Hand-over after the visit to the arm-hire company

They build small robot arms, hire them out and repair them at their own cost. They need a strain wave reducer for the joints: 5,000 a year, sold bare, without motor, brake or cover. The next link bolts straight to it, with no other bearing in the joint.

**Work**
- Ratio 80 to 1. 22 N m rated from 0.4 N m at the motor, 43 N m at every start and stop, 87 N m for a moment.
- Motor speed averages 3,000 rpm.
- The link tilts the output with up to 100 N m.
- Backlash 20 arcseconds at most.

**Fit**
- Link: 80 mm register; twelve M3 threads, evenly spaced on a 74 mm circle. Four pockets, 4 mm deep, lie at 45° on that circle, free for our use.
- Motor plate: 60 mm register. Sixteen M3 screws come through it on a 54 mm circle and need threads in our unit. They use twenty places 18° apart, except 0, 90, 180 and 270°.
- They set all screws at 2 N m.
- Motor shaft: 8 mm with a 3 mm key, true to the register within 0.02 mm. Its bearings can take side load and thrust.
- At most 33 mm long overall, and 0.65 kg.

**Use and repair**
- Indoors, at any angle. Grease must not escape between the fixed and turning parts. Link and motor plate close the two ends; cables run outside.
- A technician must be able to change the input side without opening the output bearing. Their puller has two M4 screws, 22 mm apart.

**Price**
They want to pay under 180 euros, which leaves us about 120 to make it.

**Our shop**
We make precision gears and bearing rings. Our gear hobs stop at module 0.3, and steel above 40 HRC we can only grind.

**Design reasoning**

**What the joint asks of the gear**

1. **Torque at the screws.** An M3 screw at 2 N m clamps with about 2 / (0.2 × 0.003) = 3.3 kN and holds 400 N by friction at 0.12. At 87 N m the link's circle sees 87 / 0.037 = 2.4 kN, and twelve screws hold 4.8 kN. The motor plate's circle sees 87 / 0.027 = 3.2 kN, and sixteen hold 6.4 kN. The customer's screws therefore carry the torque. My own four at each end only keep the unit together; at the output they would slip at 4 × 400 × 0.037 = 59 N m.

2. **Endless bending.** Two waves per motor turn at 3,000 rpm make 360,000 bends an hour, or ten million in 28 hours. The flexing part must stay below its endurance limit.

3. **Little torque to lose.** 22 / 80 = 0.275 N m, so 0.125 N m of the motor's 0.4 is left for losses. I use semi-fluid grease, and the only rubbing seal runs at output speed.

**Fitting 80 to 1 inside a 54 mm bolt circle**

4. **160 teeth against 162, module 0.27.** With the outer gear fixed, each motor turn sets the flexspline back two teeth: 160 / 2 = 80. Module 0.3 would suit our hobs, but the circular spline's roots would then move from radius 22.02 to 22.02 × 0.3 / 0.27 = 24.5, under the screw heads, which start at radius 24.25. So single-row dies broach the flexspline's teeth on an arbor.

5. **Lift of 0.25 mm.** Over the balls, the teeth mesh 0.3 deep at the long axis and clear by 0.2 at the short one. The tube cones, so its open end lifts 0.29; the circular spline is cut for that, and the flexspline's tips are relieved 0.15 at the rear of the band.

**Getting torque out to the 80 mm link**

6. **A hat, not a cup.** A cup's floor must be bolted inside the 41.7 mm bore. On a 30 mm circle, 87 N m becomes 5.8 kN, and another plate has to carry it out to the link. A hat's flange reaches the 74 mm circle itself and is clamped between link and bearing ring.

7. **Thin walls.** Tube and diaphragm are 0.2 mm, in 42CrMo4 at 34 HRC, peened and polished. Shear in the tube at 43 N m is 43,000 / (2π × 20.96² × 0.2) = 78 MPa, and 158 MPa at 87 N m. The bend at the diaphragm governs: I estimate a swing of 210 MPa against an endurance of 390 MPa. A thicker diaphragm would bend at higher stress.

**One bearing for all the tilt**

8. **Crossed rollers in the mounting rings.** Two standard thin ball bearings of 60 mm bore are 78 mm outside, which covers the 74 mm bolt circle. At 10 mm wide each, they would also add 9.6 mm to the 10.4 that the rollers have, giving 39 mm. That much more ring, 44 to 80 mm across, weighs some 0.25 kg, so both length and mass would be over the limit. One row of 36 rollers, 4.5 × 4.3 on a 60.6 mm circle with axes alternating, takes tilt both ways. Its raceways are 90° Vs ground straight into the outer and inner rings, both 100Cr6.

9. **A loading plug.** A split ring would need its own joint and screws. Instead the rollers enter through a 6.5 mm hole in the inner ring; in the outer ring it would break the 80 mm register. A pinned plug closes the hole and is ground with the ring, so the raceway has no step.

10. **Loose separators.** A one-piece cage cannot pass the plug's hole. PA6 separators with a 0.74 mm web can. A row may have 0.8 mm of play, which is only 0.022 per web, tighter than I trust moulding to hold. One cavity with change cores gives three grades, 0.1 apart, and each row is mixed to suit. That is cheaper than a finer mould.

11. **Room beside the holes.** The seal is 60 × 68 × 4, which leaves 35.3 − 34 = 1.3 mm between its seat and the mounting holes.

**A rigid input**

12. **One keyed cam.** A floating coupling would forgive a crooked shaft, but it adds pieces to make and wear. This shaft runs true and its bearings take thrust, so the price decides for a one-piece cam in 42CrMo4. It carries a bought flexible ball bearing, 30.3 × 41.72 × 6.5, and has the puller's M4 threads.

13. **Backlash by matching.** Cams are sorted in steps of 0.005 mm on the diameter. One step changes the flank gap by 2 × 0.0025 × tan 8° = 0.0007 mm, or 7 arcseconds. That costs less than holding every gear that close.

**Making**

- Circular spline: ductile iron hollow bar, turned, drilled, pocketed, ground, broached. The cast bore saves turning a forging out.
- Flexspline: hat forging, quenched and tempered, turned, drilled, ground, broached, peened, polished.
- Rings: forged and tempered to 30 HRC, turned, drilled, tapped, induction hardened at the raceways, ground. The finished case is 0.7 mm.
- Plug: turned, tapped, reamed, hardened, ground on its body, then in its ring.
- Cam: tempered bar, turned, reamed, oval milled, tapped, keyway broached.
- Separators: injection moulded.
- Bought: rollers, plug pin, wave bearing, rotary seal, two O-rings, eight M3 × 8 screws, grease.

**Assembly**

1. Nest the rings. Feed rollers and separators through the plug's hole and push them round; the last separator snaps in.
2. Push in the plug and press its pin in from the rear. Check the preload; rollers come in grades 0.002 mm apart.
3. Grease the rollers and press in the seal from the front.
4. Lay in the flange O-ring, pass the flexspline through from the rear, and fit the rear screws.
5. Grease the teeth, lay in the front O-ring, and fit the circular spline and its screws. While the flexspline is round, the gears' tips overlap by 21.65 − 21.6 = 0.05 mm, so the thin tube has to spring a little as the spline goes on.
6. Press the wave bearing onto the matched cam, grease it, and push this wave generator into the flexspline from the front.

For service, the puller draws the wave generator out of the front; the output bearing stays shut. The unit has no cables or hoses.

**Check against the brief**

- Ratio 80: met.
- 22 N m from 0.4 N m: to be tested; it needs 69% efficiency.
- 43 N m at 3,000 rpm average: to be tested. With the torque's shear added, I estimate a safety of 1.5 in the diaphragm's bend.
- 87 N m: the screws hold by the sums above; whether the thin wall buckles or the teeth skip is to be tested.
- Tilt of 100 N m: to be tested. It equals 2 × 100 / 0.0606 = 3.3 kN on a bearing that I estimate at 16 kN static.
- Backlash of 20 arcseconds: to be tested on each unit.
- Length: met, 29.5 mm over the rear screw heads, of 33 allowed.
- Mass: met by estimate, 0.56 kg against 0.65.
- Registers, bolt circles, shaft and puller: met, with registers of 80 and 60 mm, twelve holes on 74 mm, sixteen free threads on 54 mm, an 8 mm bore with a 3 mm keyway, and M4 threads 22 mm apart. The rear heads stand 3 mm into the link's 4 mm pockets.
- Grease kept in: lip seal and two O-rings; to be tested.
- Input changed without opening the bearing: met.
- Cost of 120 euros: not costed; bought parts, shop time and matching have to be added up before release. The one-piece cam, hollow bar, bought wave bearing, graded separators and matched cams serve it.

**Trade-offs I accept**

- A spare cam must be of the same size grade, or the backlash changes. Cam and unit must therefore carry their grade; that mark isn't in the model yet.
- The rigid cam passes the shaft's runout into the mesh. At 0.02 mm the cam may sit 0.01 off centre, worth 27 arcseconds at the looser end of the oval. Whether the tighter end keeps the backlash within 20 stays open until tried on such a shaft; if it doesn't, the cam needs a floating coupling.
- The gear can be driven backwards, so the motor needs a brake.
- The customer's fitter must grease the inside of the flexspline.
- Mixing separators and choosing rollers takes skilled time on every unit.

design.py (build123d, millimetres) builds the pieces and their assembly, and ends with product, the parts list, where each made piece names the folder of its shop programs. Its other words: bodies: what moves as one, the first standing still; joins: how the copies of a body hold; joints: a tree, each at 0 in the pose drawn; couples: gears, screws, belts and cables; order: each copy with the way it comes from, and how far; show: about six seconds of the product at work; stands: false if it is held, hung or bolted down; mounted: what a wall, door or bench holds; planet: wheels on a carrier; part_of: the larger machine; in_place: wound, tied or threaded where it sits; yearly: how many are made in a year; spec: the ratings, loads, sizes and flows of such a product.

FILE: design.py
"""Size 17 strain wave reducer, 80 to 1: hat flexspline, crossed roller output bearing, one-piece keyed cam."""

from math import atan, copysign, cos, degrees, radians, sin, sqrt, tan

from build123d import *


# Stack, from the rear
OUTSIDE_D = 80  # output register, h7
FLANGE_T = 3
OUTER_H = 16
SPLINE_LIFT = 1  # the inner ring stands so far above the outer ring
SPLINE_D = 60  # fixed register, h6
SPLINE_H = 6.5
EDGE = 0.4  # chamfer of outer edges
LEAD_IN = 0.3  # chamfer where a fit begins
BREAK = 0.2  # chamfer of hole mouths and small edges
PILOT_PLAY = 0.02  # on the diameter, off each spigot; spigots and seats are ground

# Screws, ISO 4762 M3 x 8, class 12.9, set at 2 N m with threadlocker, and their holes
SCREW_D = 3
SCREW_L = 8
SCREW_CORE = 2.5
HEAD_D = 5.5
HEAD_H = 3
SOCKET_AF = 2.5
SOCKET_DEPTH = 1.65
SOCKET_MOUTH = 3.1
HEAD_ROUND = 0.4
KNURLS = 36
KNURL_H = 2
KNURL_DEPTH = 0.03
HOLE_D = 3.5
THREAD_DEPTH = 6
CORE_DEPTH = 7
DRILL_POINT = 140

# Hole patterns: the user's M3 screws go through all open holes, and carry the torque
OUTER_PCD = 74
OUTER_HOLES = 12
OUTER_HOLE_D = 3.4  # ISO 273, medium, for M3
REAR_SCREWS = 4
REAR_ANGLE = 45
SPLINE_PCD = 54
SPLINE_HOLES = 20
FRONT_SCREWS = 4
POCKET_W = 6.5
POCKET_DEPTH = 3.7

# Gearing, module 0.27. Over the balls, the sprung flexspline meshes 0.3 deep at both ends of the long axis, and clears by 0.2 at the short one.
FLEX_TEETH = 160
SPLINE_TEETH = FLEX_TEETH + 2
RATIO = FLEX_TEETH / (SPLINE_TEETH - FLEX_TEETH)
WAVE = 0.25  # the cam's lift at its long axis, and its drop at the short one
FLEX_TIP_D = 43.3
SPLINE_TIP_D = 43.2
# Both gears have one S-shaped flank of two arcs, without backlash at the open end, and full-radius roots of R0.17
FLANK_R = 0.4
FLANK_ANGLE = 8  # pressure angle where the arcs meet
TOOTH_T = 0.42  # thickness there
TIP_LEAD = 0.1  # off the tips at the open end, so that they enter the circular spline
TIP_LAND = 4.5  # from the open end, at full height
TIP_RELIEF = 0.15  # off the tips at the band's rear, where the tube lifts less and full teeth would strike
SPLINE_PILOT_D = 47
SPLINE_PILOT_H = 2

# Flexspline
FLEX_RECESS = 0.2  # its open end, below the circular spline's face
BEARING_D = 41.72  # the wave bearing's outside
FLEX_BORE = BEARING_D  # ground H6: the race slides in by hand, and the sprung oval grips it
FLEX_LEAD = (0.2, 0.5)  # radial and deep: with the race's edge it takes in the oval wave generator
FLEX_WALL = 0.2
DIAPHRAGM_T = 0.2  # its bend swings by 210 MPa twice a turn of the cam, and a thicker one by more
FLEX_HRC = 34  # peened and polished, it endures 390 MPa: a safety of 1.5 in the bend at 43 N m
FLEX_BAND = 8  # width of the teeth
FLEX_RAMP = 1.5  # from the teeth down to the wall
DIAPHRAGM_BEND = 1.2
DIAPHRAGM_FILLET = 0.8
FLANGE_BORE = 60
FLANGE_PILOT_D = 62
FLANGE_PILOT_H = 1.1

# Crossed roller bearing: 16 kN static, 12 kN dynamic
INNER_D = 60  # also the seal's track, which is hardened with the raceway
INNER_BORE = 44
OUTER_BORE = 61.2
DIAPHRAGM_GAP = 0.6  # behind the inner ring
RACE_Z = 7  # above the outer ring's rear face
RELIEF_W = 1  # grinding relief at the root of each V
RELIEF_DEPTH = 0.1
CASE_DEPTH = 0.7  # 60 HRC, under the ground faces; it leaves 0.8 of core to the mounting holes, and 1.3 behind the plug
CORE_HRC = 30  # bears the static rating under that case
ROLLERS = 36
ROLLER_D = 4.5  # chosen from grades 0.002 apart, which sets the preload
ROLLER_L = 4.3
ROLLER_PCD = (INNER_D + OUTER_BORE) / 2
ROLLER_PITCH = 360 / ROLLERS
VEE = ROLLER_D / sqrt(2)  # from the roller circle to the root of each V
ROW_PLAY = 0.8  # of the whole row, gathered at one place: less than two saddles are deep, so no separator comes free
SEPARATOR_D = 3.7
SEPARATOR_T = 1.6
SEPARATOR_GRADE = 0.1  # a thin and a thick grade differ so much from the drawn one; each row is mixed from them to its play, or up to one such step less
# A separator beds in both saddles on the shortest line between its rollers' axes, which is tilted and lies inside the roller circle
SEPARATOR_TILT = degrees(atan(sin(radians(ROLLER_PITCH / 2))))
SEPARATOR_R = ROLLER_PCD / 2 * cos(radians(ROLLER_PITCH / 2)) * cos(radians(SEPARATOR_TILT)) ** 2
SEPARATOR_WEB = ROLLER_PCD * sin(radians(SEPARATOR_TILT)) - ROLLER_D - ROW_PLAY / ROLLERS
PLUG_D = 6.5  # ground H6; the plug is pinned in its ring before the raceway is ground, and stays with that ring
PLUG_PLAY = 0.01
PLUG_FROM = INNER_BORE / 2 + 0.1  # its inner end lies just short of the bore
PLUG_ANGLE = 180 / SPLINE_HOLES  # between two threads
PLUG_THREAD = 1.8  # depth of an M3 thread, for the rod that guides it in and pulls it out
PLUG_CORE = 2.8
PIN_D = 2  # dowel pin ISO 8734, a push fit in the plug
PIN_PRESS = 0.01  # in the ring's unhardened core, with retaining compound, which also seals the hole
PIN_MOUTH = 2.9  # of its countersink, 0.25 off the ring's face
PIN_L = 12
PIN_LEAD = 0.35
PIN_R = 25  # where it crosses the plug's axis
PIN_LEAN = 8  # outward, so that its hole comes out clear of the O-ring, and a punch drives it back
PIN_BACK = 5.1  # from the plug's axis to its rear end

# Seals
SEAL_D = 68  # at 70 the seat would leave only a skin beside the mounting holes, and their chamfers would break into it
SEAL_W = 4
SEAT_DEPTH = SEAL_W + 0.3  # DIN 3760, with the seat 68 H8
SEAT_LEAD = (0.2, 0.75)  # radial and deep, 15 degrees: wider than the seal's free rim of 68.35
SEAT_FILLET = 0.5
SEAL_RECESSES = 12
SEAL_RECESS_R = 32.6
SEAL_RECESS = (1.6, 3, 0.4)  # radial, along the rim, deep
SEAL_ANGLE = 17
GARTER_AT = (31.3, 1.3)  # radius and height in the seal
GARTER_WIRE = 0.9
FLANGE_GROOVE = (64.1, 68.1, 1.1)  # inside, outside, deep: for an O-ring 63 x 1.5
FLANGE_CORD = 1.5
SPLINE_GROOVE = (49.6, 0.8)  # outside, deep: for an O-ring 47 x 1
SPLINE_CORD = 1

# Wave generator
CAM_ANGLE = -126  # long axis and keyway
BEARING_BORE = 30.3
CAM_PRESS = 0.03  # on the diameter
CAM_D = BEARING_BORE + CAM_PRESS  # mean of the oval; cams are sorted in steps of 0.005 and matched to the gears, which sets the backlash
CAM_T = 7.5
CAM_L = 12
HUB_D = 16
SHOULDER_D = 32
SHAFT_D = 8  # H7, for the motor's shaft
KEY_W = 3  # DIN 6885 key 3 x 3
KEY_DEPTH = 1.4
PULLER_D = 4  # M4
PULLER_SPAN = 22
BEARING_W = 6.5
BEARING_RECESS = 0.3
INNER_RACE_D = 32.6
OUTER_RACE_BORE = 39.6
RACE_EDGE = 0.15
BALLS = 23
BALL_D = 4
BALL_PCD = (BEARING_BORE + BEARING_D) / 2
GROOVE_R = 0.51 * BALL_D
BEARING_PLAY = 0.03  # on the diameter, as bought; the cam's press takes it up, so the whole lift reaches the flexspline
CAGE_T = 1.8
CAGE_BACK = 2.9  # from the balls' plane to its closed side
CAGE_PRONG = 0.9  # past the balls' plane
GREASE_CROWN = 0.2
GREASE_DEPTH = 1.5  # past the balls' plane

# Grease at the rollers and the teeth
GREASE_FILM = 0.1  # left undrawn on the faces that run past it
GREASE_STORE = (31.9, SEAL_D / 2 - 1.1, 2.4)  # inside radius, outside radius, high: in the seal's hollow

# Heights that follow
INNER_H = OUTER_H + SPLINE_LIFT - FLANGE_PILOT_H - DIAPHRAGM_GAP
INNER_RACE_Z = RACE_Z - FLANGE_PILOT_H - DIAPHRAGM_GAP
HEIGHT = FLANGE_T + OUTER_H + SPLINE_LIFT + SPLINE_H
FLEX_H = HEIGHT - FLEX_RECESS
SEAT_H = BEARING_W + BEARING_RECESS
Z_FLANGE = HEAD_H
Z_OUTER = Z_FLANGE + FLANGE_T
Z_RACE = Z_OUTER + RACE_Z
Z_INNER = Z_RACE - INNER_RACE_Z
Z_SEAL = Z_OUTER + OUTER_H - SEAT_DEPTH
Z_SPLINE = Z_INNER + INNER_H
Z_FACE = Z_SPLINE + SPLINE_H
Z_BALLS = Z_FACE - BEARING_RECESS - BEARING_W / 2
Z_DIAPHRAGM = Z_OUTER + FLANGE_PILOT_H

# The tube cones from the diaphragm, so its open end lifts more than the cam; the gears are cut for that lift
END_LIFT = WAVE * (Z_FACE - FLEX_RECESS - Z_DIAPHRAGM) / (Z_BALLS - Z_DIAPHRAGM)
FLANK_MIDDLE = (FLEX_TIP_D / 2 + SPLINE_TIP_D / 2 - END_LIFT) / 2  # where the flexspline's arcs meet: half the working depth


def polar(radius, angle):
    return radius * cos(radians(angle)), radius * sin(radians(angle))


def oval(diameter):
    """Scale factors that spring a ring of this diameter into the cam's oval."""
    return 1 + 2 * WAVE / diameter, 1 - 2 * WAVE / diameter, 1


def vee(side, land_d, z):
    """Section of a raceway with its relief, from the rear to the front; side 1 is the outer ring's, -1 the inner ring's."""
    root = ROLLER_PCD / 2 + side * VEE
    mouth, half = abs(root - land_d / 2), RELIEF_W / 2
    edge, floor = root - side * half, root + side * RELIEF_DEPTH
    return [(land_d / 2, z - mouth), (edge, z - half), (floor, z - half), (floor, z + half), (edge, z + half), (land_d / 2, z + mouth)]


def blind_thread(depth=THREAD_DEPTH, core_depth=CORE_DEPTH):
    """An M3 hole down from z = 0: chamfer, thread, core hole and drill point."""
    r, core = SCREW_D / 2, SCREW_CORE / 2
    point = core / tan(radians(DRILL_POINT / 2))
    with BuildPart(mode=Mode.PRIVATE) as hole:
        with BuildSketch(Plane.XZ):
            Polygon((0, 0), (0, -core_depth - point), (core, -core_depth), (core, -depth), (r, -depth), (r, -BREAK), (r + BREAK, 0), align=None)
        revolve(axis=Axis.Z)
    return hole.part


PIN_PLACE = Location((PIN_R, 0, 0), (0, PIN_LEAN, 0))  # seen from the bearing's centre
PIN_ENTRY = PIN_PLACE * Location((0, 0, -PIN_BACK - 0.5), (180, 0, 0))


def make_outer_ring():
    outside, bore, seat, pilot = OUTSIDE_D / 2, OUTER_BORE / 2, SEAL_D / 2, FLANGE_PILOT_D / 2
    floor, pilot_depth = OUTER_H - SEAT_DEPTH, FLANGE_PILOT_H + BREAK
    thread = blind_thread()
    with BuildPart() as ring:
        with BuildSketch(Plane.XZ) as section:
            Polygon(
                (pilot + BREAK, 0), (outside - BREAK, 0), (outside, BREAK), (outside, OUTER_H - EDGE), (outside - EDGE, OUTER_H),
                (seat + SEAT_LEAD[0], OUTER_H), (seat, OUTER_H - SEAT_LEAD[1]), (seat, floor), (bore, floor),
                *vee(1, OUTER_BORE, RACE_Z)[::-1],
                (bore, pilot_depth), (pilot, pilot_depth), (pilot, BREAK), align=None)
            fillet(section.vertices().sort_by_distance((seat, floor, 0))[0], SEAT_FILLET)
        revolve(axis=Axis.Z)
        with BuildSketch():
            Circle(FLANGE_GROOVE[1] / 2)
            Circle(FLANGE_GROOVE[0] / 2, mode=Mode.SUBTRACT)
        extrude(amount=FLANGE_GROOVE[2], mode=Mode.SUBTRACT)
        with Locations((0, 0, OUTER_H)), PolarLocations(OUTER_PCD / 2, OUTER_HOLES, -REAR_ANGLE):
            CounterSinkHole(OUTER_HOLE_D / 2, OUTER_HOLE_D / 2 + BREAK, OUTER_H, 90)
        with PolarLocations(OUTER_PCD / 2, REAR_SCREWS):
            add(thread, rotation=(180, 0, 0), mode=Mode.SUBTRACT)
    return ring.part


def make_inner_ring():
    outside, bore, pilot, groove = INNER_D / 2, INNER_BORE / 2, SPLINE_PILOT_D / 2, SPLINE_GROOVE[0] / 2
    groove_z, pilot_z = INNER_H - SPLINE_GROOVE[1], INNER_H - SPLINE_PILOT_H - EDGE
    thread = blind_thread()
    with BuildPart() as ring:
        with BuildSketch(Plane.XZ):
            Polygon(
                (bore + EDGE, 0), (outside - EDGE, 0), (outside, EDGE),
                *vee(-1, INNER_D, INNER_RACE_Z),
                (outside, INNER_H - 2 * EDGE), (outside - EDGE, INNER_H),  # lead-in for the seal's lip
                (groove, INNER_H), (groove, groove_z), (pilot + LEAD_IN, groove_z), (pilot, groove_z - LEAD_IN),
                (pilot, pilot_z), (bore, pilot_z), (bore, EDGE), align=None)
        revolve(axis=Axis.Z)
        with Locations((0, 0, INNER_H)), PolarLocations(SPLINE_PCD / 2, SPLINE_HOLES, -PLUG_ANGLE):
            add(thread, mode=Mode.SUBTRACT)
        # The rollers go in through this hole, which has a lead-in at the bore
        with Locations(Location((bore - LEAD_IN, 0, INNER_RACE_Z), (0, -90, 0))):
            CounterSinkHole(PLUG_D / 2, PLUG_D / 2 + 2 * LEAD_IN, INNER_D - INNER_BORE, 90)
        with Locations(Pos(0, 0, INNER_RACE_Z) * PIN_ENTRY):
            CounterSinkHole((PIN_D - PIN_PRESS) / 2, PIN_MOUTH / 2, INNER_H + 1, 90)
    return ring.part


def make_loading_plug():
    """Its V carries on the inner ring's without a step. The last two rollers stop and clock it, ready for the pin; its origin is the bearing's centre."""
    thread = blind_thread(PLUG_THREAD, PLUG_CORE)
    with BuildPart() as plug:
        with BuildSketch(Plane.YZ.offset(PLUG_FROM)):
            Circle((PLUG_D - PLUG_PLAY) / 2)
        extrude(amount=INNER_D / 2 - PLUG_FROM)
        chamfer(plug.edges().filter_by(GeomType.CIRCLE), BREAK)
        with BuildSketch(Plane.XZ):
            Polygon((0, -PLUG_D), (INNER_D / 2, -PLUG_D), *vee(-1, INNER_D, 0), (INNER_D / 2, PLUG_D), (0, PLUG_D), align=None)
        revolve(axis=Axis.Z, mode=Mode.INTERSECT)
        with Locations(Location((PLUG_FROM, 0, 0), (0, -90, 0))):
            add(thread, mode=Mode.SUBTRACT)
        with Locations(PIN_PLACE):
            Hole(PIN_D / 2)
    return plug.part


def make_separator(grade=0):
    """A saddle on each side, crossed like the rollers that it parts. A grade adds to web and rim alike, so the saddles keep their depth."""
    reach = (SEPARATOR_WEB + grade + ROLLER_D) / 2
    with BuildPart() as separator:
        Cylinder(SEPARATOR_D / 2, SEPARATOR_T + grade)
        with Locations(Location((0, 0, reach), (90, 0, 0)), Location((0, 0, -reach), (0, 90, 0))):
            Cylinder(ROLLER_D / 2, ROLLER_L, mode=Mode.SUBTRACT)
    return separator.part


def toothed(inside_d, outside_d, lift, count, internal):
    """The face within a gear's outline: flanks between the two diameters, flat tips and round roots. Lifted, the flexspline's teeth become the circular spline's gaps."""
    middle, lean = FLANK_MIDDLE + lift, radians(FLANK_ANGLE)

    def place(angle, side, radius):
        rise = radius - middle
        narrowing = FLANK_R * (cos(lean) - sqrt(1 - (sin(lean) + abs(rise) / FLANK_R) ** 2))
        return polar(radius, angle + side * degrees((TOOTH_T / 2 - copysign(narrowing, rise)) / radius))

    def flank(k, side):
        spans = (inside_d / 2, middle), (middle, outside_d / 2)
        return [Edge.make_three_point_arc(*(place(CAM_ANGLE + k * 360 / count, side, r) for r in (a, (a + b) / 2, b))) for a, b in spans]

    def close(start, heading, end, root):
        return Edge.make_tangent_arc(start, heading, end) if root else Edge.make_line(start, end)

    edges = []
    for k in range(count):
        rising, falling, following = flank(k, -1), flank(k, 1), flank(k + 1, -1)
        edges += [*rising, close(rising[1] @ 1, rising[1] % 1, falling[1] @ 1, internal)]
        edges += [*falling[::-1], close(falling[0] @ 0, -(falling[0] % 0), following[0] @ 0, not internal)]
    return Face(Wire(edges))


def flex_teeth():
    """The flanks end as deep as the circular spline's tips reach, and run on past their own tips, which are turned."""
    return toothed(SPLINE_TIP_D - 2 * END_LIFT, FLEX_TIP_D + 0.05, 0, FLEX_TEETH, internal=False)


def spline_teeth():
    """The flanks end where the lifted flexspline's tips reach; in both gears the round roots lie beyond the flanks, and give the tips their clearance."""
    return toothed(SPLINE_TIP_D, FLEX_TIP_D + 2 * END_LIFT, END_LIFT, SPLINE_TEETH, internal=True)


def make_flexspline():
    """A thin hat, toothed at its open end."""
    # In the unit the wave generator springs it into an oval that travels round it; it is drawn round, as it is machined
    outside, bore, wall, tip = OUTSIDE_D / 2, FLEX_BORE / 2, FLEX_BORE / 2 + FLEX_WALL, FLEX_TIP_D / 2
    recess, pilot = FLANGE_BORE / 2, (FLANGE_PILOT_D - PILOT_PLAY) / 2
    front = FLANGE_T + FLANGE_PILOT_H
    back, band = front - DIAPHRAGM_T, FLEX_H - FLEX_BAND
    with BuildPart() as flexspline:
        with BuildSketch(Plane.XZ) as section:
            Polygon(
                (recess + EDGE, 0), (outside - EDGE, 0), (outside, EDGE), (outside, FLANGE_T - BREAK), (outside - BREAK, FLANGE_T),
                (pilot, FLANGE_T), (pilot, front - LEAD_IN), (pilot - LEAD_IN, front), (wall, front),
                (wall, band - FLEX_RAMP), (tip - TIP_RELIEF, band), (tip, FLEX_H - TIP_LAND), (tip, FLEX_H - EDGE), (tip - TIP_LEAD, FLEX_H),
                (bore + FLEX_LEAD[0], FLEX_H), (bore, FLEX_H - FLEX_LEAD[1]), (bore, back), (recess, back), (recess, EDGE), align=None)
            for corner, radius in ((wall, front), DIAPHRAGM_BEND), ((bore, back), DIAPHRAGM_BEND + FLEX_WALL), ((recess, back), DIAPHRAGM_FILLET):
                fillet(section.vertices().sort_by_distance((*corner, 0))[0], radius)
        revolve(axis=Axis.Z)
        # The teeth are finer than the shop's hobs: single-row dies cut them, and run out over the thinner wall behind the band
        with BuildSketch(Plane.XY.offset(band - FLEX_RAMP)):
            Circle(tip + 1)
            add(flex_teeth(), mode=Mode.SUBTRACT)
        extrude(amount=FLEX_BAND + FLEX_RAMP, mode=Mode.SUBTRACT)
        with PolarLocations(OUTER_PCD / 2, OUTER_HOLES):
            Hole(HOLE_D / 2)
        with PolarLocations(OUTER_PCD / 2, REAR_SCREWS, REAR_ANGLE):
            Hole(HOLE_D / 2)
    return flexspline.part


def make_circular_spline():
    outside, pilot, bore = SPLINE_D / 2, (SPLINE_PILOT_D - PILOT_PLAY) / 2, SPLINE_TIP_D / 2 - 0.1
    with BuildPart() as spline:
        with BuildSketch(Plane.XZ):
            Polygon(
                (bore, -SPLINE_PILOT_H), (pilot - EDGE, -SPLINE_PILOT_H), (pilot, EDGE - SPLINE_PILOT_H), (pilot, 0),
                (outside - BREAK, 0), (outside, BREAK), (outside, SPLINE_H - EDGE), (outside - EDGE, SPLINE_H), (bore, SPLINE_H), align=None)
        revolve(axis=Axis.Z)
        with Locations((0, 0, SPLINE_H)), PolarLocations(SPLINE_PCD / 2, SPLINE_HOLES):
            CounterSinkHole(HOLE_D / 2, HOLE_D / 2 + BREAK, SPLINE_H, 90)
        # Screw pockets, open to the rim, with a broken edge
        with BuildSketch(Plane.XY.offset(SPLINE_H)):
            with PolarLocations((SPLINE_PCD + POCKET_W) / 2, FRONT_SCREWS):
                SlotCenterToCenter(POCKET_W, POCKET_W)
        extrude(amount=-POCKET_DEPTH, mode=Mode.SUBTRACT)
        with BuildSketch(Plane.XY.offset(SPLINE_H)):
            with PolarLocations((SPLINE_PCD + POCKET_W) / 2, FRONT_SCREWS):
                SlotCenterToCenter(POCKET_W, POCKET_W + 2 * BREAK)
        extrude(amount=-2 * BREAK, taper=45, mode=Mode.SUBTRACT)
        with BuildSketch(Plane.XY.offset(-SPLINE_PILOT_H)):
            add(spline_teeth())
        extrude(amount=SPLINE_PILOT_H + SPLINE_H, mode=Mode.SUBTRACT)
    return spline.part


def make_cam():
    """The face is z = 0; the long axis and the keyway lie along x."""
    hub, shoulder = HUB_D / 2, SHOULDER_D / 2
    with BuildPart() as cam:
        with BuildSketch(Plane.XZ):
            Polygon(
                (0, -CAM_L), (hub - EDGE, -CAM_L), (hub, EDGE - CAM_L), (hub, -CAM_T),
                (shoulder - BREAK, -CAM_T), (shoulder, BREAK - CAM_T), (shoulder, -SEAT_H), (0, -SEAT_H), align=None)
        revolve(axis=Axis.Z)
        with BuildSketch(Plane.XY.offset(-SEAT_H)):
            Ellipse(CAM_D / 2 + WAVE, CAM_D / 2 - WAVE)
        extrude(amount=SEAT_H)
        chamfer(cam.faces().sort_by(Axis.Z)[-1].edges(), LEAD_IN)
        with Locations((0, 0, 0), Location((0, 0, -CAM_L), (180, 0, 0))):
            CounterSinkHole(SHAFT_D / 2, SHAFT_D / 2 + LEAD_IN, CAM_L, 90)
        with PolarLocations(PULLER_SPAN / 2, 2, 90):
            CounterSinkHole(PULLER_D / 2, PULLER_D / 2 + BREAK, CAM_L, 90)
        with BuildSketch():
            Rectangle(SHAFT_D / 2 + KEY_DEPTH, KEY_W, align=(Align.MIN, Align.CENTER))
        extrude(amount=-CAM_L, mode=Mode.SUBTRACT)
    return cam.part


# Wave bearing; z = 0 is the plane of its balls. Inner race, balls and cage lie on the cam's oval.
# The balls press the outer race oval too; it is drawn round like the flexspline, so they stand into it at the long axis
BALL_PLACES = [(x * oval(BALL_PCD)[0], y * oval(BALL_PCD)[1], 0) for x, y in (polar(BALL_PCD / 2, k * 360 / BALLS) for k in range(BALLS))]


def race(inside, outside, side):
    """Side 1 is the outer race, -1 the inner one. The groove is flatter than the ball, so its centre lies beyond the ball's."""
    bottom = BALL_PCD / 2 + side * (BALL_D / 2 + BEARING_PLAY / 4)
    with BuildPart(mode=Mode.PRIVATE) as ring:
        with BuildSketch(Plane.XZ) as section:
            with Locations(((inside + outside) / 4, 0)):
                Rectangle((outside - inside) / 2, BEARING_W)
            chamfer(section.vertices(), RACE_EDGE)
            with Locations((bottom - side * GROOVE_R, 0)):
                Circle(GROOVE_R, mode=Mode.SUBTRACT)
        revolve(axis=Axis.Z)
    return ring.part


def cage_blank():
    with BuildPart(mode=Mode.PRIVATE) as blank:
        with BuildSketch(Plane.XY.offset(-CAGE_BACK)):
            Ellipse((BALL_PCD + CAGE_T) / 2 + WAVE, (BALL_PCD + CAGE_T) / 2 - WAVE)
            Ellipse((BALL_PCD - CAGE_T) / 2 + WAVE, (BALL_PCD - CAGE_T) / 2 - WAVE, mode=Mode.SUBTRACT)
        extrude(amount=CAGE_BACK + CAGE_PRONG)
    return blank.part


def make_wave_inner_race():
    ring = race(BEARING_BORE, INNER_RACE_D, -1)
    with BuildPart() as inner:
        add(ring)
        scale(by=oval(BEARING_BORE))
    return inner.part


def make_wave_outer_race():
    return race(OUTER_RACE_BORE, BEARING_D, 1)


def make_wave_ball():
    with BuildPart() as ball:
        Sphere(BALL_D / 2)
    return ball.part


def make_wave_cage():
    """A crown that snaps over the balls from the rear."""
    blank = cage_blank()
    with BuildPart() as cage:
        add(blank)
        with Locations(*BALL_PLACES):
            Sphere(GROOVE_R, mode=Mode.SUBTRACT)
    return cage.part


def make_grease():
    """Packed round the balls and heaped over them, from race to race."""
    inside, outside, top = INNER_RACE_D / 2 - 2 * WAVE, OUTER_RACE_BORE / 2, BEARING_W / 2
    cage = cage_blank()
    with BuildPart() as grease:
        with BuildSketch(Plane.XZ):
            with BuildLine():
                Polyline((inside, top - RACE_EDGE), (inside, -GREASE_DEPTH), (outside, -GREASE_DEPTH), (outside, top))
                ThreePointArc((outside, top), ((inside + outside) / 2, top + GREASE_CROWN), (inside, top - RACE_EDGE))
            make_face()
        revolve(axis=Axis.Z)
        with BuildSketch():
            Ellipse(*(INNER_RACE_D / 2 * factor for factor in oval(BEARING_BORE)[:2]))
        extrude(amount=BEARING_W, both=True, mode=Mode.SUBTRACT)
        add(cage, mode=Mode.SUBTRACT)
        with Locations(*BALL_PLACES):
            Sphere(BALL_D / 2, mode=Mode.SUBTRACT)
    return grease.part


# The row of rollers; z = 0 is its plane
ROLLER_ANGLES = [PLUG_ANGLE + (k + 0.5) * ROLLER_PITCH for k in range(ROLLERS)]
SEPARATOR_ANGLES = [angle + ROLLER_PITCH / 2 for angle in ROLLER_ANGLES]
ROLLER_PLACES = [Rot(0, 0, a) * Location((ROLLER_PCD / 2, 0, 0), (0, 45 * (-1) ** k, 0)) for k, a in enumerate(ROLLER_ANGLES)]
SEPARATOR_PLACES = [Rot(0, 0, a) * Location((SEPARATOR_R, 0, 0), (90 + SEPARATOR_TILT * (-1) ** k, 0, -45 * (-1) ** k)) for k, a in enumerate(SEPARATOR_ANGLES)]


def make_roller():
    with BuildPart() as roller:
        Cylinder(ROLLER_D / 2, ROLLER_L)
        chamfer(roller.edges().filter_by(GeomType.CIRCLE), BREAK)
    return roller.part


def make_roller_grease():
    """Pressed in between the rings until it shows at the rear, with a store for the seal's lip in front."""
    inside, outside = INNER_D / 2 + GREASE_FILM, OUTER_BORE / 2 - GREASE_FILM
    floor = Z_SEAL - Z_RACE + GREASE_FILM
    with BuildPart() as grease:
        with BuildSketch(Plane.XZ):
            Polygon(
                (inside, -INNER_RACE_Z), (outside, -INNER_RACE_Z), (outside, floor), (GREASE_STORE[1], floor), (GREASE_STORE[1], floor + GREASE_STORE[2]),
                (GREASE_STORE[0], floor + GREASE_STORE[2]), (GREASE_STORE[0], floor + BREAK), (inside, floor + BREAK), align=None)
            with Locations((ROLLER_PCD / 2, 0)):
                Rectangle(ROLLER_D - 2 * GREASE_FILM, ROLLER_D - 2 * GREASE_FILM, rotation=45)
        revolve(axis=Axis.Z)
        with Locations(*ROLLER_PLACES):
            Cylinder(ROLLER_D / 2, ROLLER_D, mode=Mode.SUBTRACT)
        with Locations(*SEPARATOR_PLACES):
            Cylinder(SEPARATOR_D / 2, SEPARATOR_T, mode=Mode.SUBTRACT)
    return grease.part


def make_tooth_grease():
    """Brushed into the teeth, and packed round the tube behind them, from where it feeds the mesh; z = 0 is the inner ring's rear face."""
    # Only the pack is drawn, and not the film on the flanks
    tube, bore, top = FLEX_BORE / 2 + FLEX_WALL + GREASE_FILM, INNER_BORE / 2, INNER_H - SPLINE_PILOT_H
    foot, ramp = GREASE_FILM - DIAPHRAGM_GAP, Z_FLANGE + FLEX_H - FLEX_BAND - FLEX_RAMP - Z_INNER
    with BuildPart() as grease:
        with BuildSketch(Plane.XZ) as section:
            Polygon((tube, foot), (bore + EDGE, foot), (bore + EDGE, 0), (bore, EDGE), (bore, top), (SPLINE_TIP_D / 2, top), (tube, ramp), align=None)
            fillet(section.vertices().sort_by_distance((tube, foot, 0))[0], DIAPHRAGM_BEND - GREASE_FILM)
        revolve(axis=Axis.Z)
    return grease.part


def make_plug_pin():
    with BuildPart() as pin:
        Cylinder(PIN_D / 2, PIN_L, align=(Align.CENTER, Align.CENTER, Align.MIN))
        fillet(pin.faces().sort_by(Axis.Z)[0].edges(), 0.08 * PIN_D)
        lead = pin.faces().sort_by(Axis.Z)[-1]
        chamfer(lead.edges(), PIN_LEAD * tan(radians(15)), PIN_LEAD, reference=lead)
    return pin.part


def make_rotary_seal():
    """Its open side, with the sprung lip, is z = 0 and faces the rollers."""
    track, seat, field = INNER_D / 2, SEAL_D / 2, SEAL_W - 0.2
    with BuildPart() as seal:
        with BuildSketch(Plane.XZ):
            Polygon(
                (seat - 0.9, 0), (seat - SEAT_FILLET, 0), (seat, 0.8), (seat, field), (seat - 0.2, SEAL_W), (seat - 0.4, SEAL_W), (seat - 0.5, field),
                (track + 1.4, field), (track, 3.3), (track, 3.1), (track + 0.7, 2.7), (track, 1), (track + 0.5, 0.4), (track + 1.5, 0.4),
                (track + 1.3, 2), (track + 1.7, 2.7), (seat - 0.9, 2.7), align=None)
            with Locations(GARTER_AT):
                Circle(GARTER_WIRE / 2, mode=Mode.SUBTRACT)
        revolve(axis=Axis.Z)
        with BuildSketch(Plane.XY.offset(field)):
            with PolarLocations(SEAL_RECESS_R, SEAL_RECESSES):
                Rectangle(*SEAL_RECESS[:2])
        extrude(amount=-SEAL_RECESS[2], mode=Mode.SUBTRACT)
    return seal.part


def make_garter_spring():
    with BuildPart() as spring:
        with Locations((0, 0, GARTER_AT[1])):
            Torus(GARTER_AT[0], GARTER_WIRE / 2)
    return spring.part


def o_ring(bore, cord):
    with BuildPart() as ring:
        Torus((bore + cord) / 2, cord / 2)
    return ring.part


def make_flange_o_ring():
    return o_ring(FLANGE_GROOVE[0], FLANGE_CORD)


def make_spline_o_ring():
    return o_ring(SPLINE_PILOT_D, SPLINE_CORD)


def make_screw():
    with BuildPart() as screw:
        Cylinder(HEAD_D / 2, HEAD_H, align=(Align.CENTER, Align.CENTER, Align.MIN))
        fillet(screw.faces().sort_by(Axis.Z)[-1].edges(), HEAD_ROUND)
        Cylinder(SCREW_D / 2, SCREW_L, align=(Align.CENTER, Align.CENTER, Align.MAX))
        chamfer(screw.faces().sort_by(Axis.Z)[0].edges(), 0.35)
        with BuildSketch(Plane.XY.offset(HEAD_H)):
            RegularPolygon(SOCKET_AF / 2, 6, major_radius=False)
        extrude(amount=-SOCKET_DEPTH, mode=Mode.SUBTRACT)
        with Locations((0, 0, HEAD_H)):
            CounterSinkHole(SOCKET_AF / 4, SOCKET_MOUTH / 2, SOCKET_DEPTH, 120)
        with Locations((0, 0, HEAD_H - SOCKET_DEPTH)):
            Cone(0, SOCKET_AF / 2 - 0.1, SOCKET_AF / 6, align=(Align.CENTER, Align.CENTER, Align.MAX), mode=Mode.SUBTRACT)
        with BuildSketch():
            Circle(HEAD_D)
            Polygon(*(polar(HEAD_D / 2 - 0.01 - KNURL_DEPTH * (k % 2), k * 180 / KNURLS) for k in range(2 * KNURLS)), align=None, mode=Mode.SUBTRACT)
        extrude(amount=KNURL_H, mode=Mode.SUBTRACT)
    return screw.part


if __name__ == "__main__":
    roller, separator, ball, screw = make_roller(), make_separator(), make_wave_ball(), make_screw()
    plug_side = Rot(0, 0, PLUG_ANGLE)
    wave = Location((0, 0, Z_BALLS), (0, 0, CAM_ANGLE))
    seal = Location((0, 0, Z_SEAL), (0, 0, SEAL_ANGLE))
    row = Location((0, 0, Z_RACE))
    front = [Pos(0, 0, Z_FACE - POCKET_DEPTH) * p for p in PolarLocations(SPLINE_PCD / 2, FRONT_SCREWS)]
    rear = [Pos(0, 0, Z_FLANGE) * p * Rot(180, 0, 0) for p in PolarLocations(OUTER_PCD / 2, REAR_SCREWS, REAR_ANGLE)]
    assembly = Compound(children=[
        Location((0, 0, Z_SPLINE)) * make_circular_spline(),  # Circular spline-1
        plug_side * Location((0, 0, Z_INNER)) * make_inner_ring(),  # Inner ring-1
        plug_side * row * make_loading_plug(),  # Loading plug-1
        plug_side * row * PIN_PLACE * Pos(0, 0, -PIN_BACK) * make_plug_pin(),  # Plug pin-1
        Location((0, 0, Z_SPLINE - SPLINE_GROOVE[1] / 2)) * make_spline_o_ring(),  # Spline O-ring-1
        *[place * screw for place in front],  # Front screw
        Location((0, 0, Z_INNER)) * make_tooth_grease(),  # Tooth grease-1
        *[row * place * roller for place in ROLLER_PLACES],  # Roller
        *[row * place * separator for place in SEPARATOR_PLACES],  # Separator
        row * make_roller_grease(),  # Roller grease-1
        Location((0, 0, Z_OUTER), (0, 0, REAR_ANGLE)) * make_outer_ring(),  # Outer ring-1
        Location((0, 0, Z_FLANGE)) * make_flexspline(),  # Flexspline-1
        Location((0, 0, Z_OUTER + FLANGE_GROOVE[2] / 2)) * make_flange_o_ring(),  # Flange O-ring-1
        seal * make_rotary_seal(),  # Rotary seal-1
        seal * make_garter_spring(),  # Garter spring-1
        *[place * screw for place in rear],  # Rear screw
        Location((0, 0, Z_FACE), (0, 0, CAM_ANGLE)) * make_cam(),  # Cam-1
        wave * make_wave_inner_race(),  # Wave inner race-1
        wave * make_wave_outer_race(),  # Wave outer race-1
        wave * make_wave_cage(),  # Wave cage-1
        *[wave * Location(place) * ball for place in BALL_PLACES],  # Wave ball
        wave * make_grease(),  # Grease-1
    ])


def copies(name, count):
    return [f"{name}-{k + 1}" for k in range(count)]


AXIS = {"at": [0, 0, Z_RACE], "axis": [0, 0, 1]}
FROM_FRONT = {"from": [0, 0, 1], "travel": HEIGHT}
FROM_REAR = {"from": [0, 0, -1], "travel": HEIGHT + SCREW_L}
PLUG_WAY = [[*polar(-INNER_BORE / 2, PLUG_ANGLE), 0], [0, 0, HEIGHT]]
PIN_WAY = {"from": [*polar(-sin(radians(PIN_LEAN)), PLUG_ANGLE), -cos(radians(PIN_LEAN))], "travel": HEIGHT}
ROLLER_COPIES, SEPARATOR_COPIES = copies("Roller", ROLLERS), copies("Separator", ROLLERS)
BALL_SET = ["Wave inner race-1", "Wave cage-1", *copies("Wave ball", BALLS)]
FLEXIBLE_BEARING = f"flexible thin ball bearing {BEARING_BORE} x {BEARING_D} x {BEARING_W}, radial clearance {BEARING_PLAY}"
SHAFT_SEAL = f"rotary shaft seal {INNER_D} x {SEAL_D} x {SEAL_W}, type AS, nbr"  # a slim size for reducers; its lips and rim are drawn as fitted, without their interference
GREASE = {"bought": "strain wave gear grease, NLGI 0", "material": "semi-fluid grease", "finish": "#e6e61e plastic", "flexible": True}  # a paste; the user fills the flexspline's inside
BRIGHT, SATIN = "bright steel", "satin steel"  # bare and oiled, with no plating

# Rolling on the fixed inner ring, the rollers travel round at about half the output's speed
OUTER_TRACK_D = ROLLER_PCD + VEE
ROW_RATIO = OUTER_TRACK_D / (2 * ROLLER_PCD)
SPIN_RATIO = (1 - ROW_RATIO) * OUTER_TRACK_D / ROLLER_D


def loading_steps():
    """Rollers and separators go in at the plug's hole and are pushed round both ways, the farthest first."""
    places = zip(ROLLER_COPIES + SEPARATOR_COPIES, ROLLER_ANGLES + SEPARATOR_ANGLES)
    *row, (last, _) = sorted(((name, (PLUG_ANGLE - angle + 180) % 360 - 180) for name, angle in places), key=lambda pair: -abs(pair[1]))
    steps = [{"put": [name], "turn": AXIS | {"angle": turn}, "path": PLUG_WAY} for name, turn in row]

    def pushed(turn, angle):
        """The shift of a piece that is pushed along the row by this angle."""
        return [*polar(ROLLER_PCD * sin(radians(angle / 2)), PLUG_ANGLE - turn + angle / 2 + 90), 0]

    # The row is moved on by half a pitch, and closed up on its play, for the last roller. The last separator snaps in as the play opens the last two rollers
    play = degrees(ROW_PLAY / (ROLLER_PCD / 2))
    steps[-1]["aside"] = {name: pushed(turn, ROLLER_PITCH / 2 - play * (-turn % 360) / 360) for name, turn in row[:-1]}
    return [*steps, {"put": [last], "path": PLUG_WAY, "aside": {name: pushed(turn, -copysign(play / 2, turn)) for name, turn in row[-2:]}}]


# The unit is sold bare: motor, brake, encoders, covers and cables belong to the joint that it goes into.
product = {
    "name": "Strain wave reducer, size 17, 80 to 1",
    "yearly": 5000,
    "part_of": "robot joint",
    "pieces": {
        "Circular spline": {"folder": "circular_spline", "material": "ductile iron", "finish": SATIN},
        "Flexspline": {"folder": "flexspline", "material": "alloy steel 42CrMo4", "finish": BRIGHT},
        "Cam": {"folder": "cam", "material": "alloy steel 42CrMo4", "finish": SATIN},
        "Outer ring": {"folder": "outer_ring", "material": "bearing steel 100Cr6", "finish": BRIGHT},
        "Inner ring": {"folder": "inner_ring", "material": "bearing steel 100Cr6", "finish": BRIGHT},
        "Loading plug": {"folder": "loading_plug", "material": "bearing steel 100Cr6", "finish": BRIGHT},
        "Separator": {"folder": "separator", "material": "PA6", "finish": "white plastic"},
        "Roller": {"bought": f"bearing roller {ROLLER_D} x {ROLLER_L}, hardened and ground", "material": "bearing steel", "finish": BRIGHT},
        "Plug pin": {"bought": f"hardened dowel pin {PIN_D} m6 x {PIN_L}, steel, ISO 8734", "material": "hardened steel, 60 HRC", "finish": "ground steel", "grams": 0.3},
        "Wave inner race": {"bought": FLEXIBLE_BEARING, "material": "bearing steel", "finish": BRIGHT},
        "Wave outer race": {"bought": FLEXIBLE_BEARING, "material": "bearing steel", "finish": BRIGHT},
        "Wave ball": {"bought": FLEXIBLE_BEARING, "material": "bearing steel", "finish": BRIGHT},
        "Wave cage": {"bought": FLEXIBLE_BEARING, "material": "PA6-GF30", "finish": "white plastic"},
        "Grease": GREASE | {"grams": 1},
        "Roller grease": GREASE | {"grams": 1.5},
        "Tooth grease": GREASE | {"grams": 1.5},
        "Rotary seal": {"bought": SHAFT_SEAL, "material": "rubber NBR", "finish": "black rubber", "grams": 4.3},
        "Garter spring": {"bought": SHAFT_SEAL, "material": "spring steel", "finish": "steel", "grams": 0.4},
        "Flange O-ring": {"bought": "ORING 63x1.5", "material": "rubber NBR", "finish": "black rubber"},
        "Spline O-ring": {"bought": "ORING 47x1", "material": "rubber NBR", "finish": "black rubber"},
        "Front screw": {"bought": "ISO4762 M3x8", "finish": BRIGHT},
        "Rear screw": {"bought": "ISO4762 M3x8", "finish": BRIGHT},
    },
    "bodies": {
        "fixed": ["Circular spline-1", "Inner ring-1", "Loading plug-1", "Plug pin-1", "Spline O-ring-1", "Tooth grease-1", *copies("Front screw", FRONT_SCREWS)],
        "wave generator": ["Cam-1", *BALL_SET, "Grease-1"],
        "output ring": ["Outer ring-1", "Flexspline-1", "Wave outer race-1", "Flange O-ring-1", "Rotary seal-1", "Garter spring-1", *copies("Rear screw", REAR_SCREWS)],
        "roller row": [*SEPARATOR_COPIES, "Roller grease-1"],
        **{name.lower(): [name] for name in ROLLER_COPIES},
    },
    "joins": [
        ["Plug pin-1", "Inner ring-1", "press"],
        ["Rotary seal-1", "Outer ring-1", "press"],
        ["Wave inner race-1", "Cam-1", "press"],
        ["Wave outer race-1", "Flexspline-1", "press"],  # a push fit that the sprung tube grips; the M4 threads pull it out
    ],
    "joints": [
        {"name": "input", "type": "hinge", "on": "fixed", "moves": "wave generator", **AXIS},  # the motor's shaft centres the cam and takes its thrust
        {"name": "output", "type": "hinge", "on": "fixed", "moves": "output ring", **AXIS},
        {"name": "roller row", "type": "hinge", "on": "fixed", "moves": "roller row", **AXIS},
        *(
            {"name": name.lower(), "type": "hinge", "on": "roller row", "moves": name.lower(), "at": [*polar(ROLLER_PCD / 2, angle), Z_RACE], "axis": [*polar((-1) ** k, angle), 1]}
            for k, (name, angle) in enumerate(zip(ROLLER_COPIES, ROLLER_ANGLES))
        ),
    ],
    "couples": [
        # Each turn of the cam sets the flexspline back by two teeth. The cam only springs it: the teeth that mesh are the circular spline's
        {"follows": "output", "drive": "input", "ratio": -1 / RATIO, "between": ["Flexspline-1", "Cam-1"]},
        {"follows": "roller row", "drive": "output", "ratio": ROW_RATIO, "between": ["Roller-2", "Inner ring-1"], "friction": True, "planet": True},
        *({"follows": name.lower(), "drive": "output", "ratio": SPIN_RATIO, "between": [name, "Outer ring-1"], "friction": True, "planet": True} for name in ROLLER_COPIES),
    ],
    "order": [
        {"put": ["Inner ring-1"]},
        {"put": ["Outer ring-1"], **FROM_FRONT},
        *loading_steps(),
        {"put": ["Loading plug-1"], "path": PLUG_WAY},
        {"put": ["Plug pin-1"], **PIN_WAY},
        {"put": ["Roller grease-1"], "in_place": "poured"},
        {"put": ["Rotary seal-1", "Garter spring-1"], **FROM_FRONT},
        {"put": ["Flange O-ring-1"], **FROM_REAR},
        {"put": ["Flexspline-1"], **FROM_REAR},
        {"put": copies("Rear screw", REAR_SCREWS), **FROM_REAR},
        {"put": ["Tooth grease-1"], "in_place": "poured"},
        {"put": ["Spline O-ring-1"], **FROM_FRONT},
        {"put": ["Circular spline-1"], **FROM_FRONT},
        {"put": copies("Front screw", FRONT_SCREWS), **FROM_FRONT},
        {"group": "wave generator", "steps": [
            {"put": ["Cam-1"]},
            {"put": [*BALL_SET, "Wave outer race-1"], **FROM_FRONT},
            {"put": ["Grease-1"], "in_place": "poured"},
        ]},
        {"put": ["@wave generator"], **FROM_FRONT},
    ],
    "show": [
        {"move": {"input": 480}, "seconds": 2, "steady": True},
        {"move": {"input": 6000}, "seconds": 4, "steady": True},
    ],
    "stands": False,
    "mounted": ["Circular spline-1"],
    "spec": {
        "size": [OUTSIDE_D, OUTSIDE_D, Z_FACE],
        "grams": 560,
        "mates": [["Outer ring-1", f"PCD {OUTER_PCD}"], ["Circular spline-1", f"PCD {SPLINE_PCD}"]],
        # Rated 22 N m at the output from 0.4 N m at the input; 43 N m at start and stop, and 87 N m for a moment
        "work": [{"drive": "input", "by": "motor", "out": "output", "travel": 360 / RATIO, "newtons": 22000, "rated": 400}],
        "loads": [{"joint": "output", "newton_metres": 87}],
    },
}
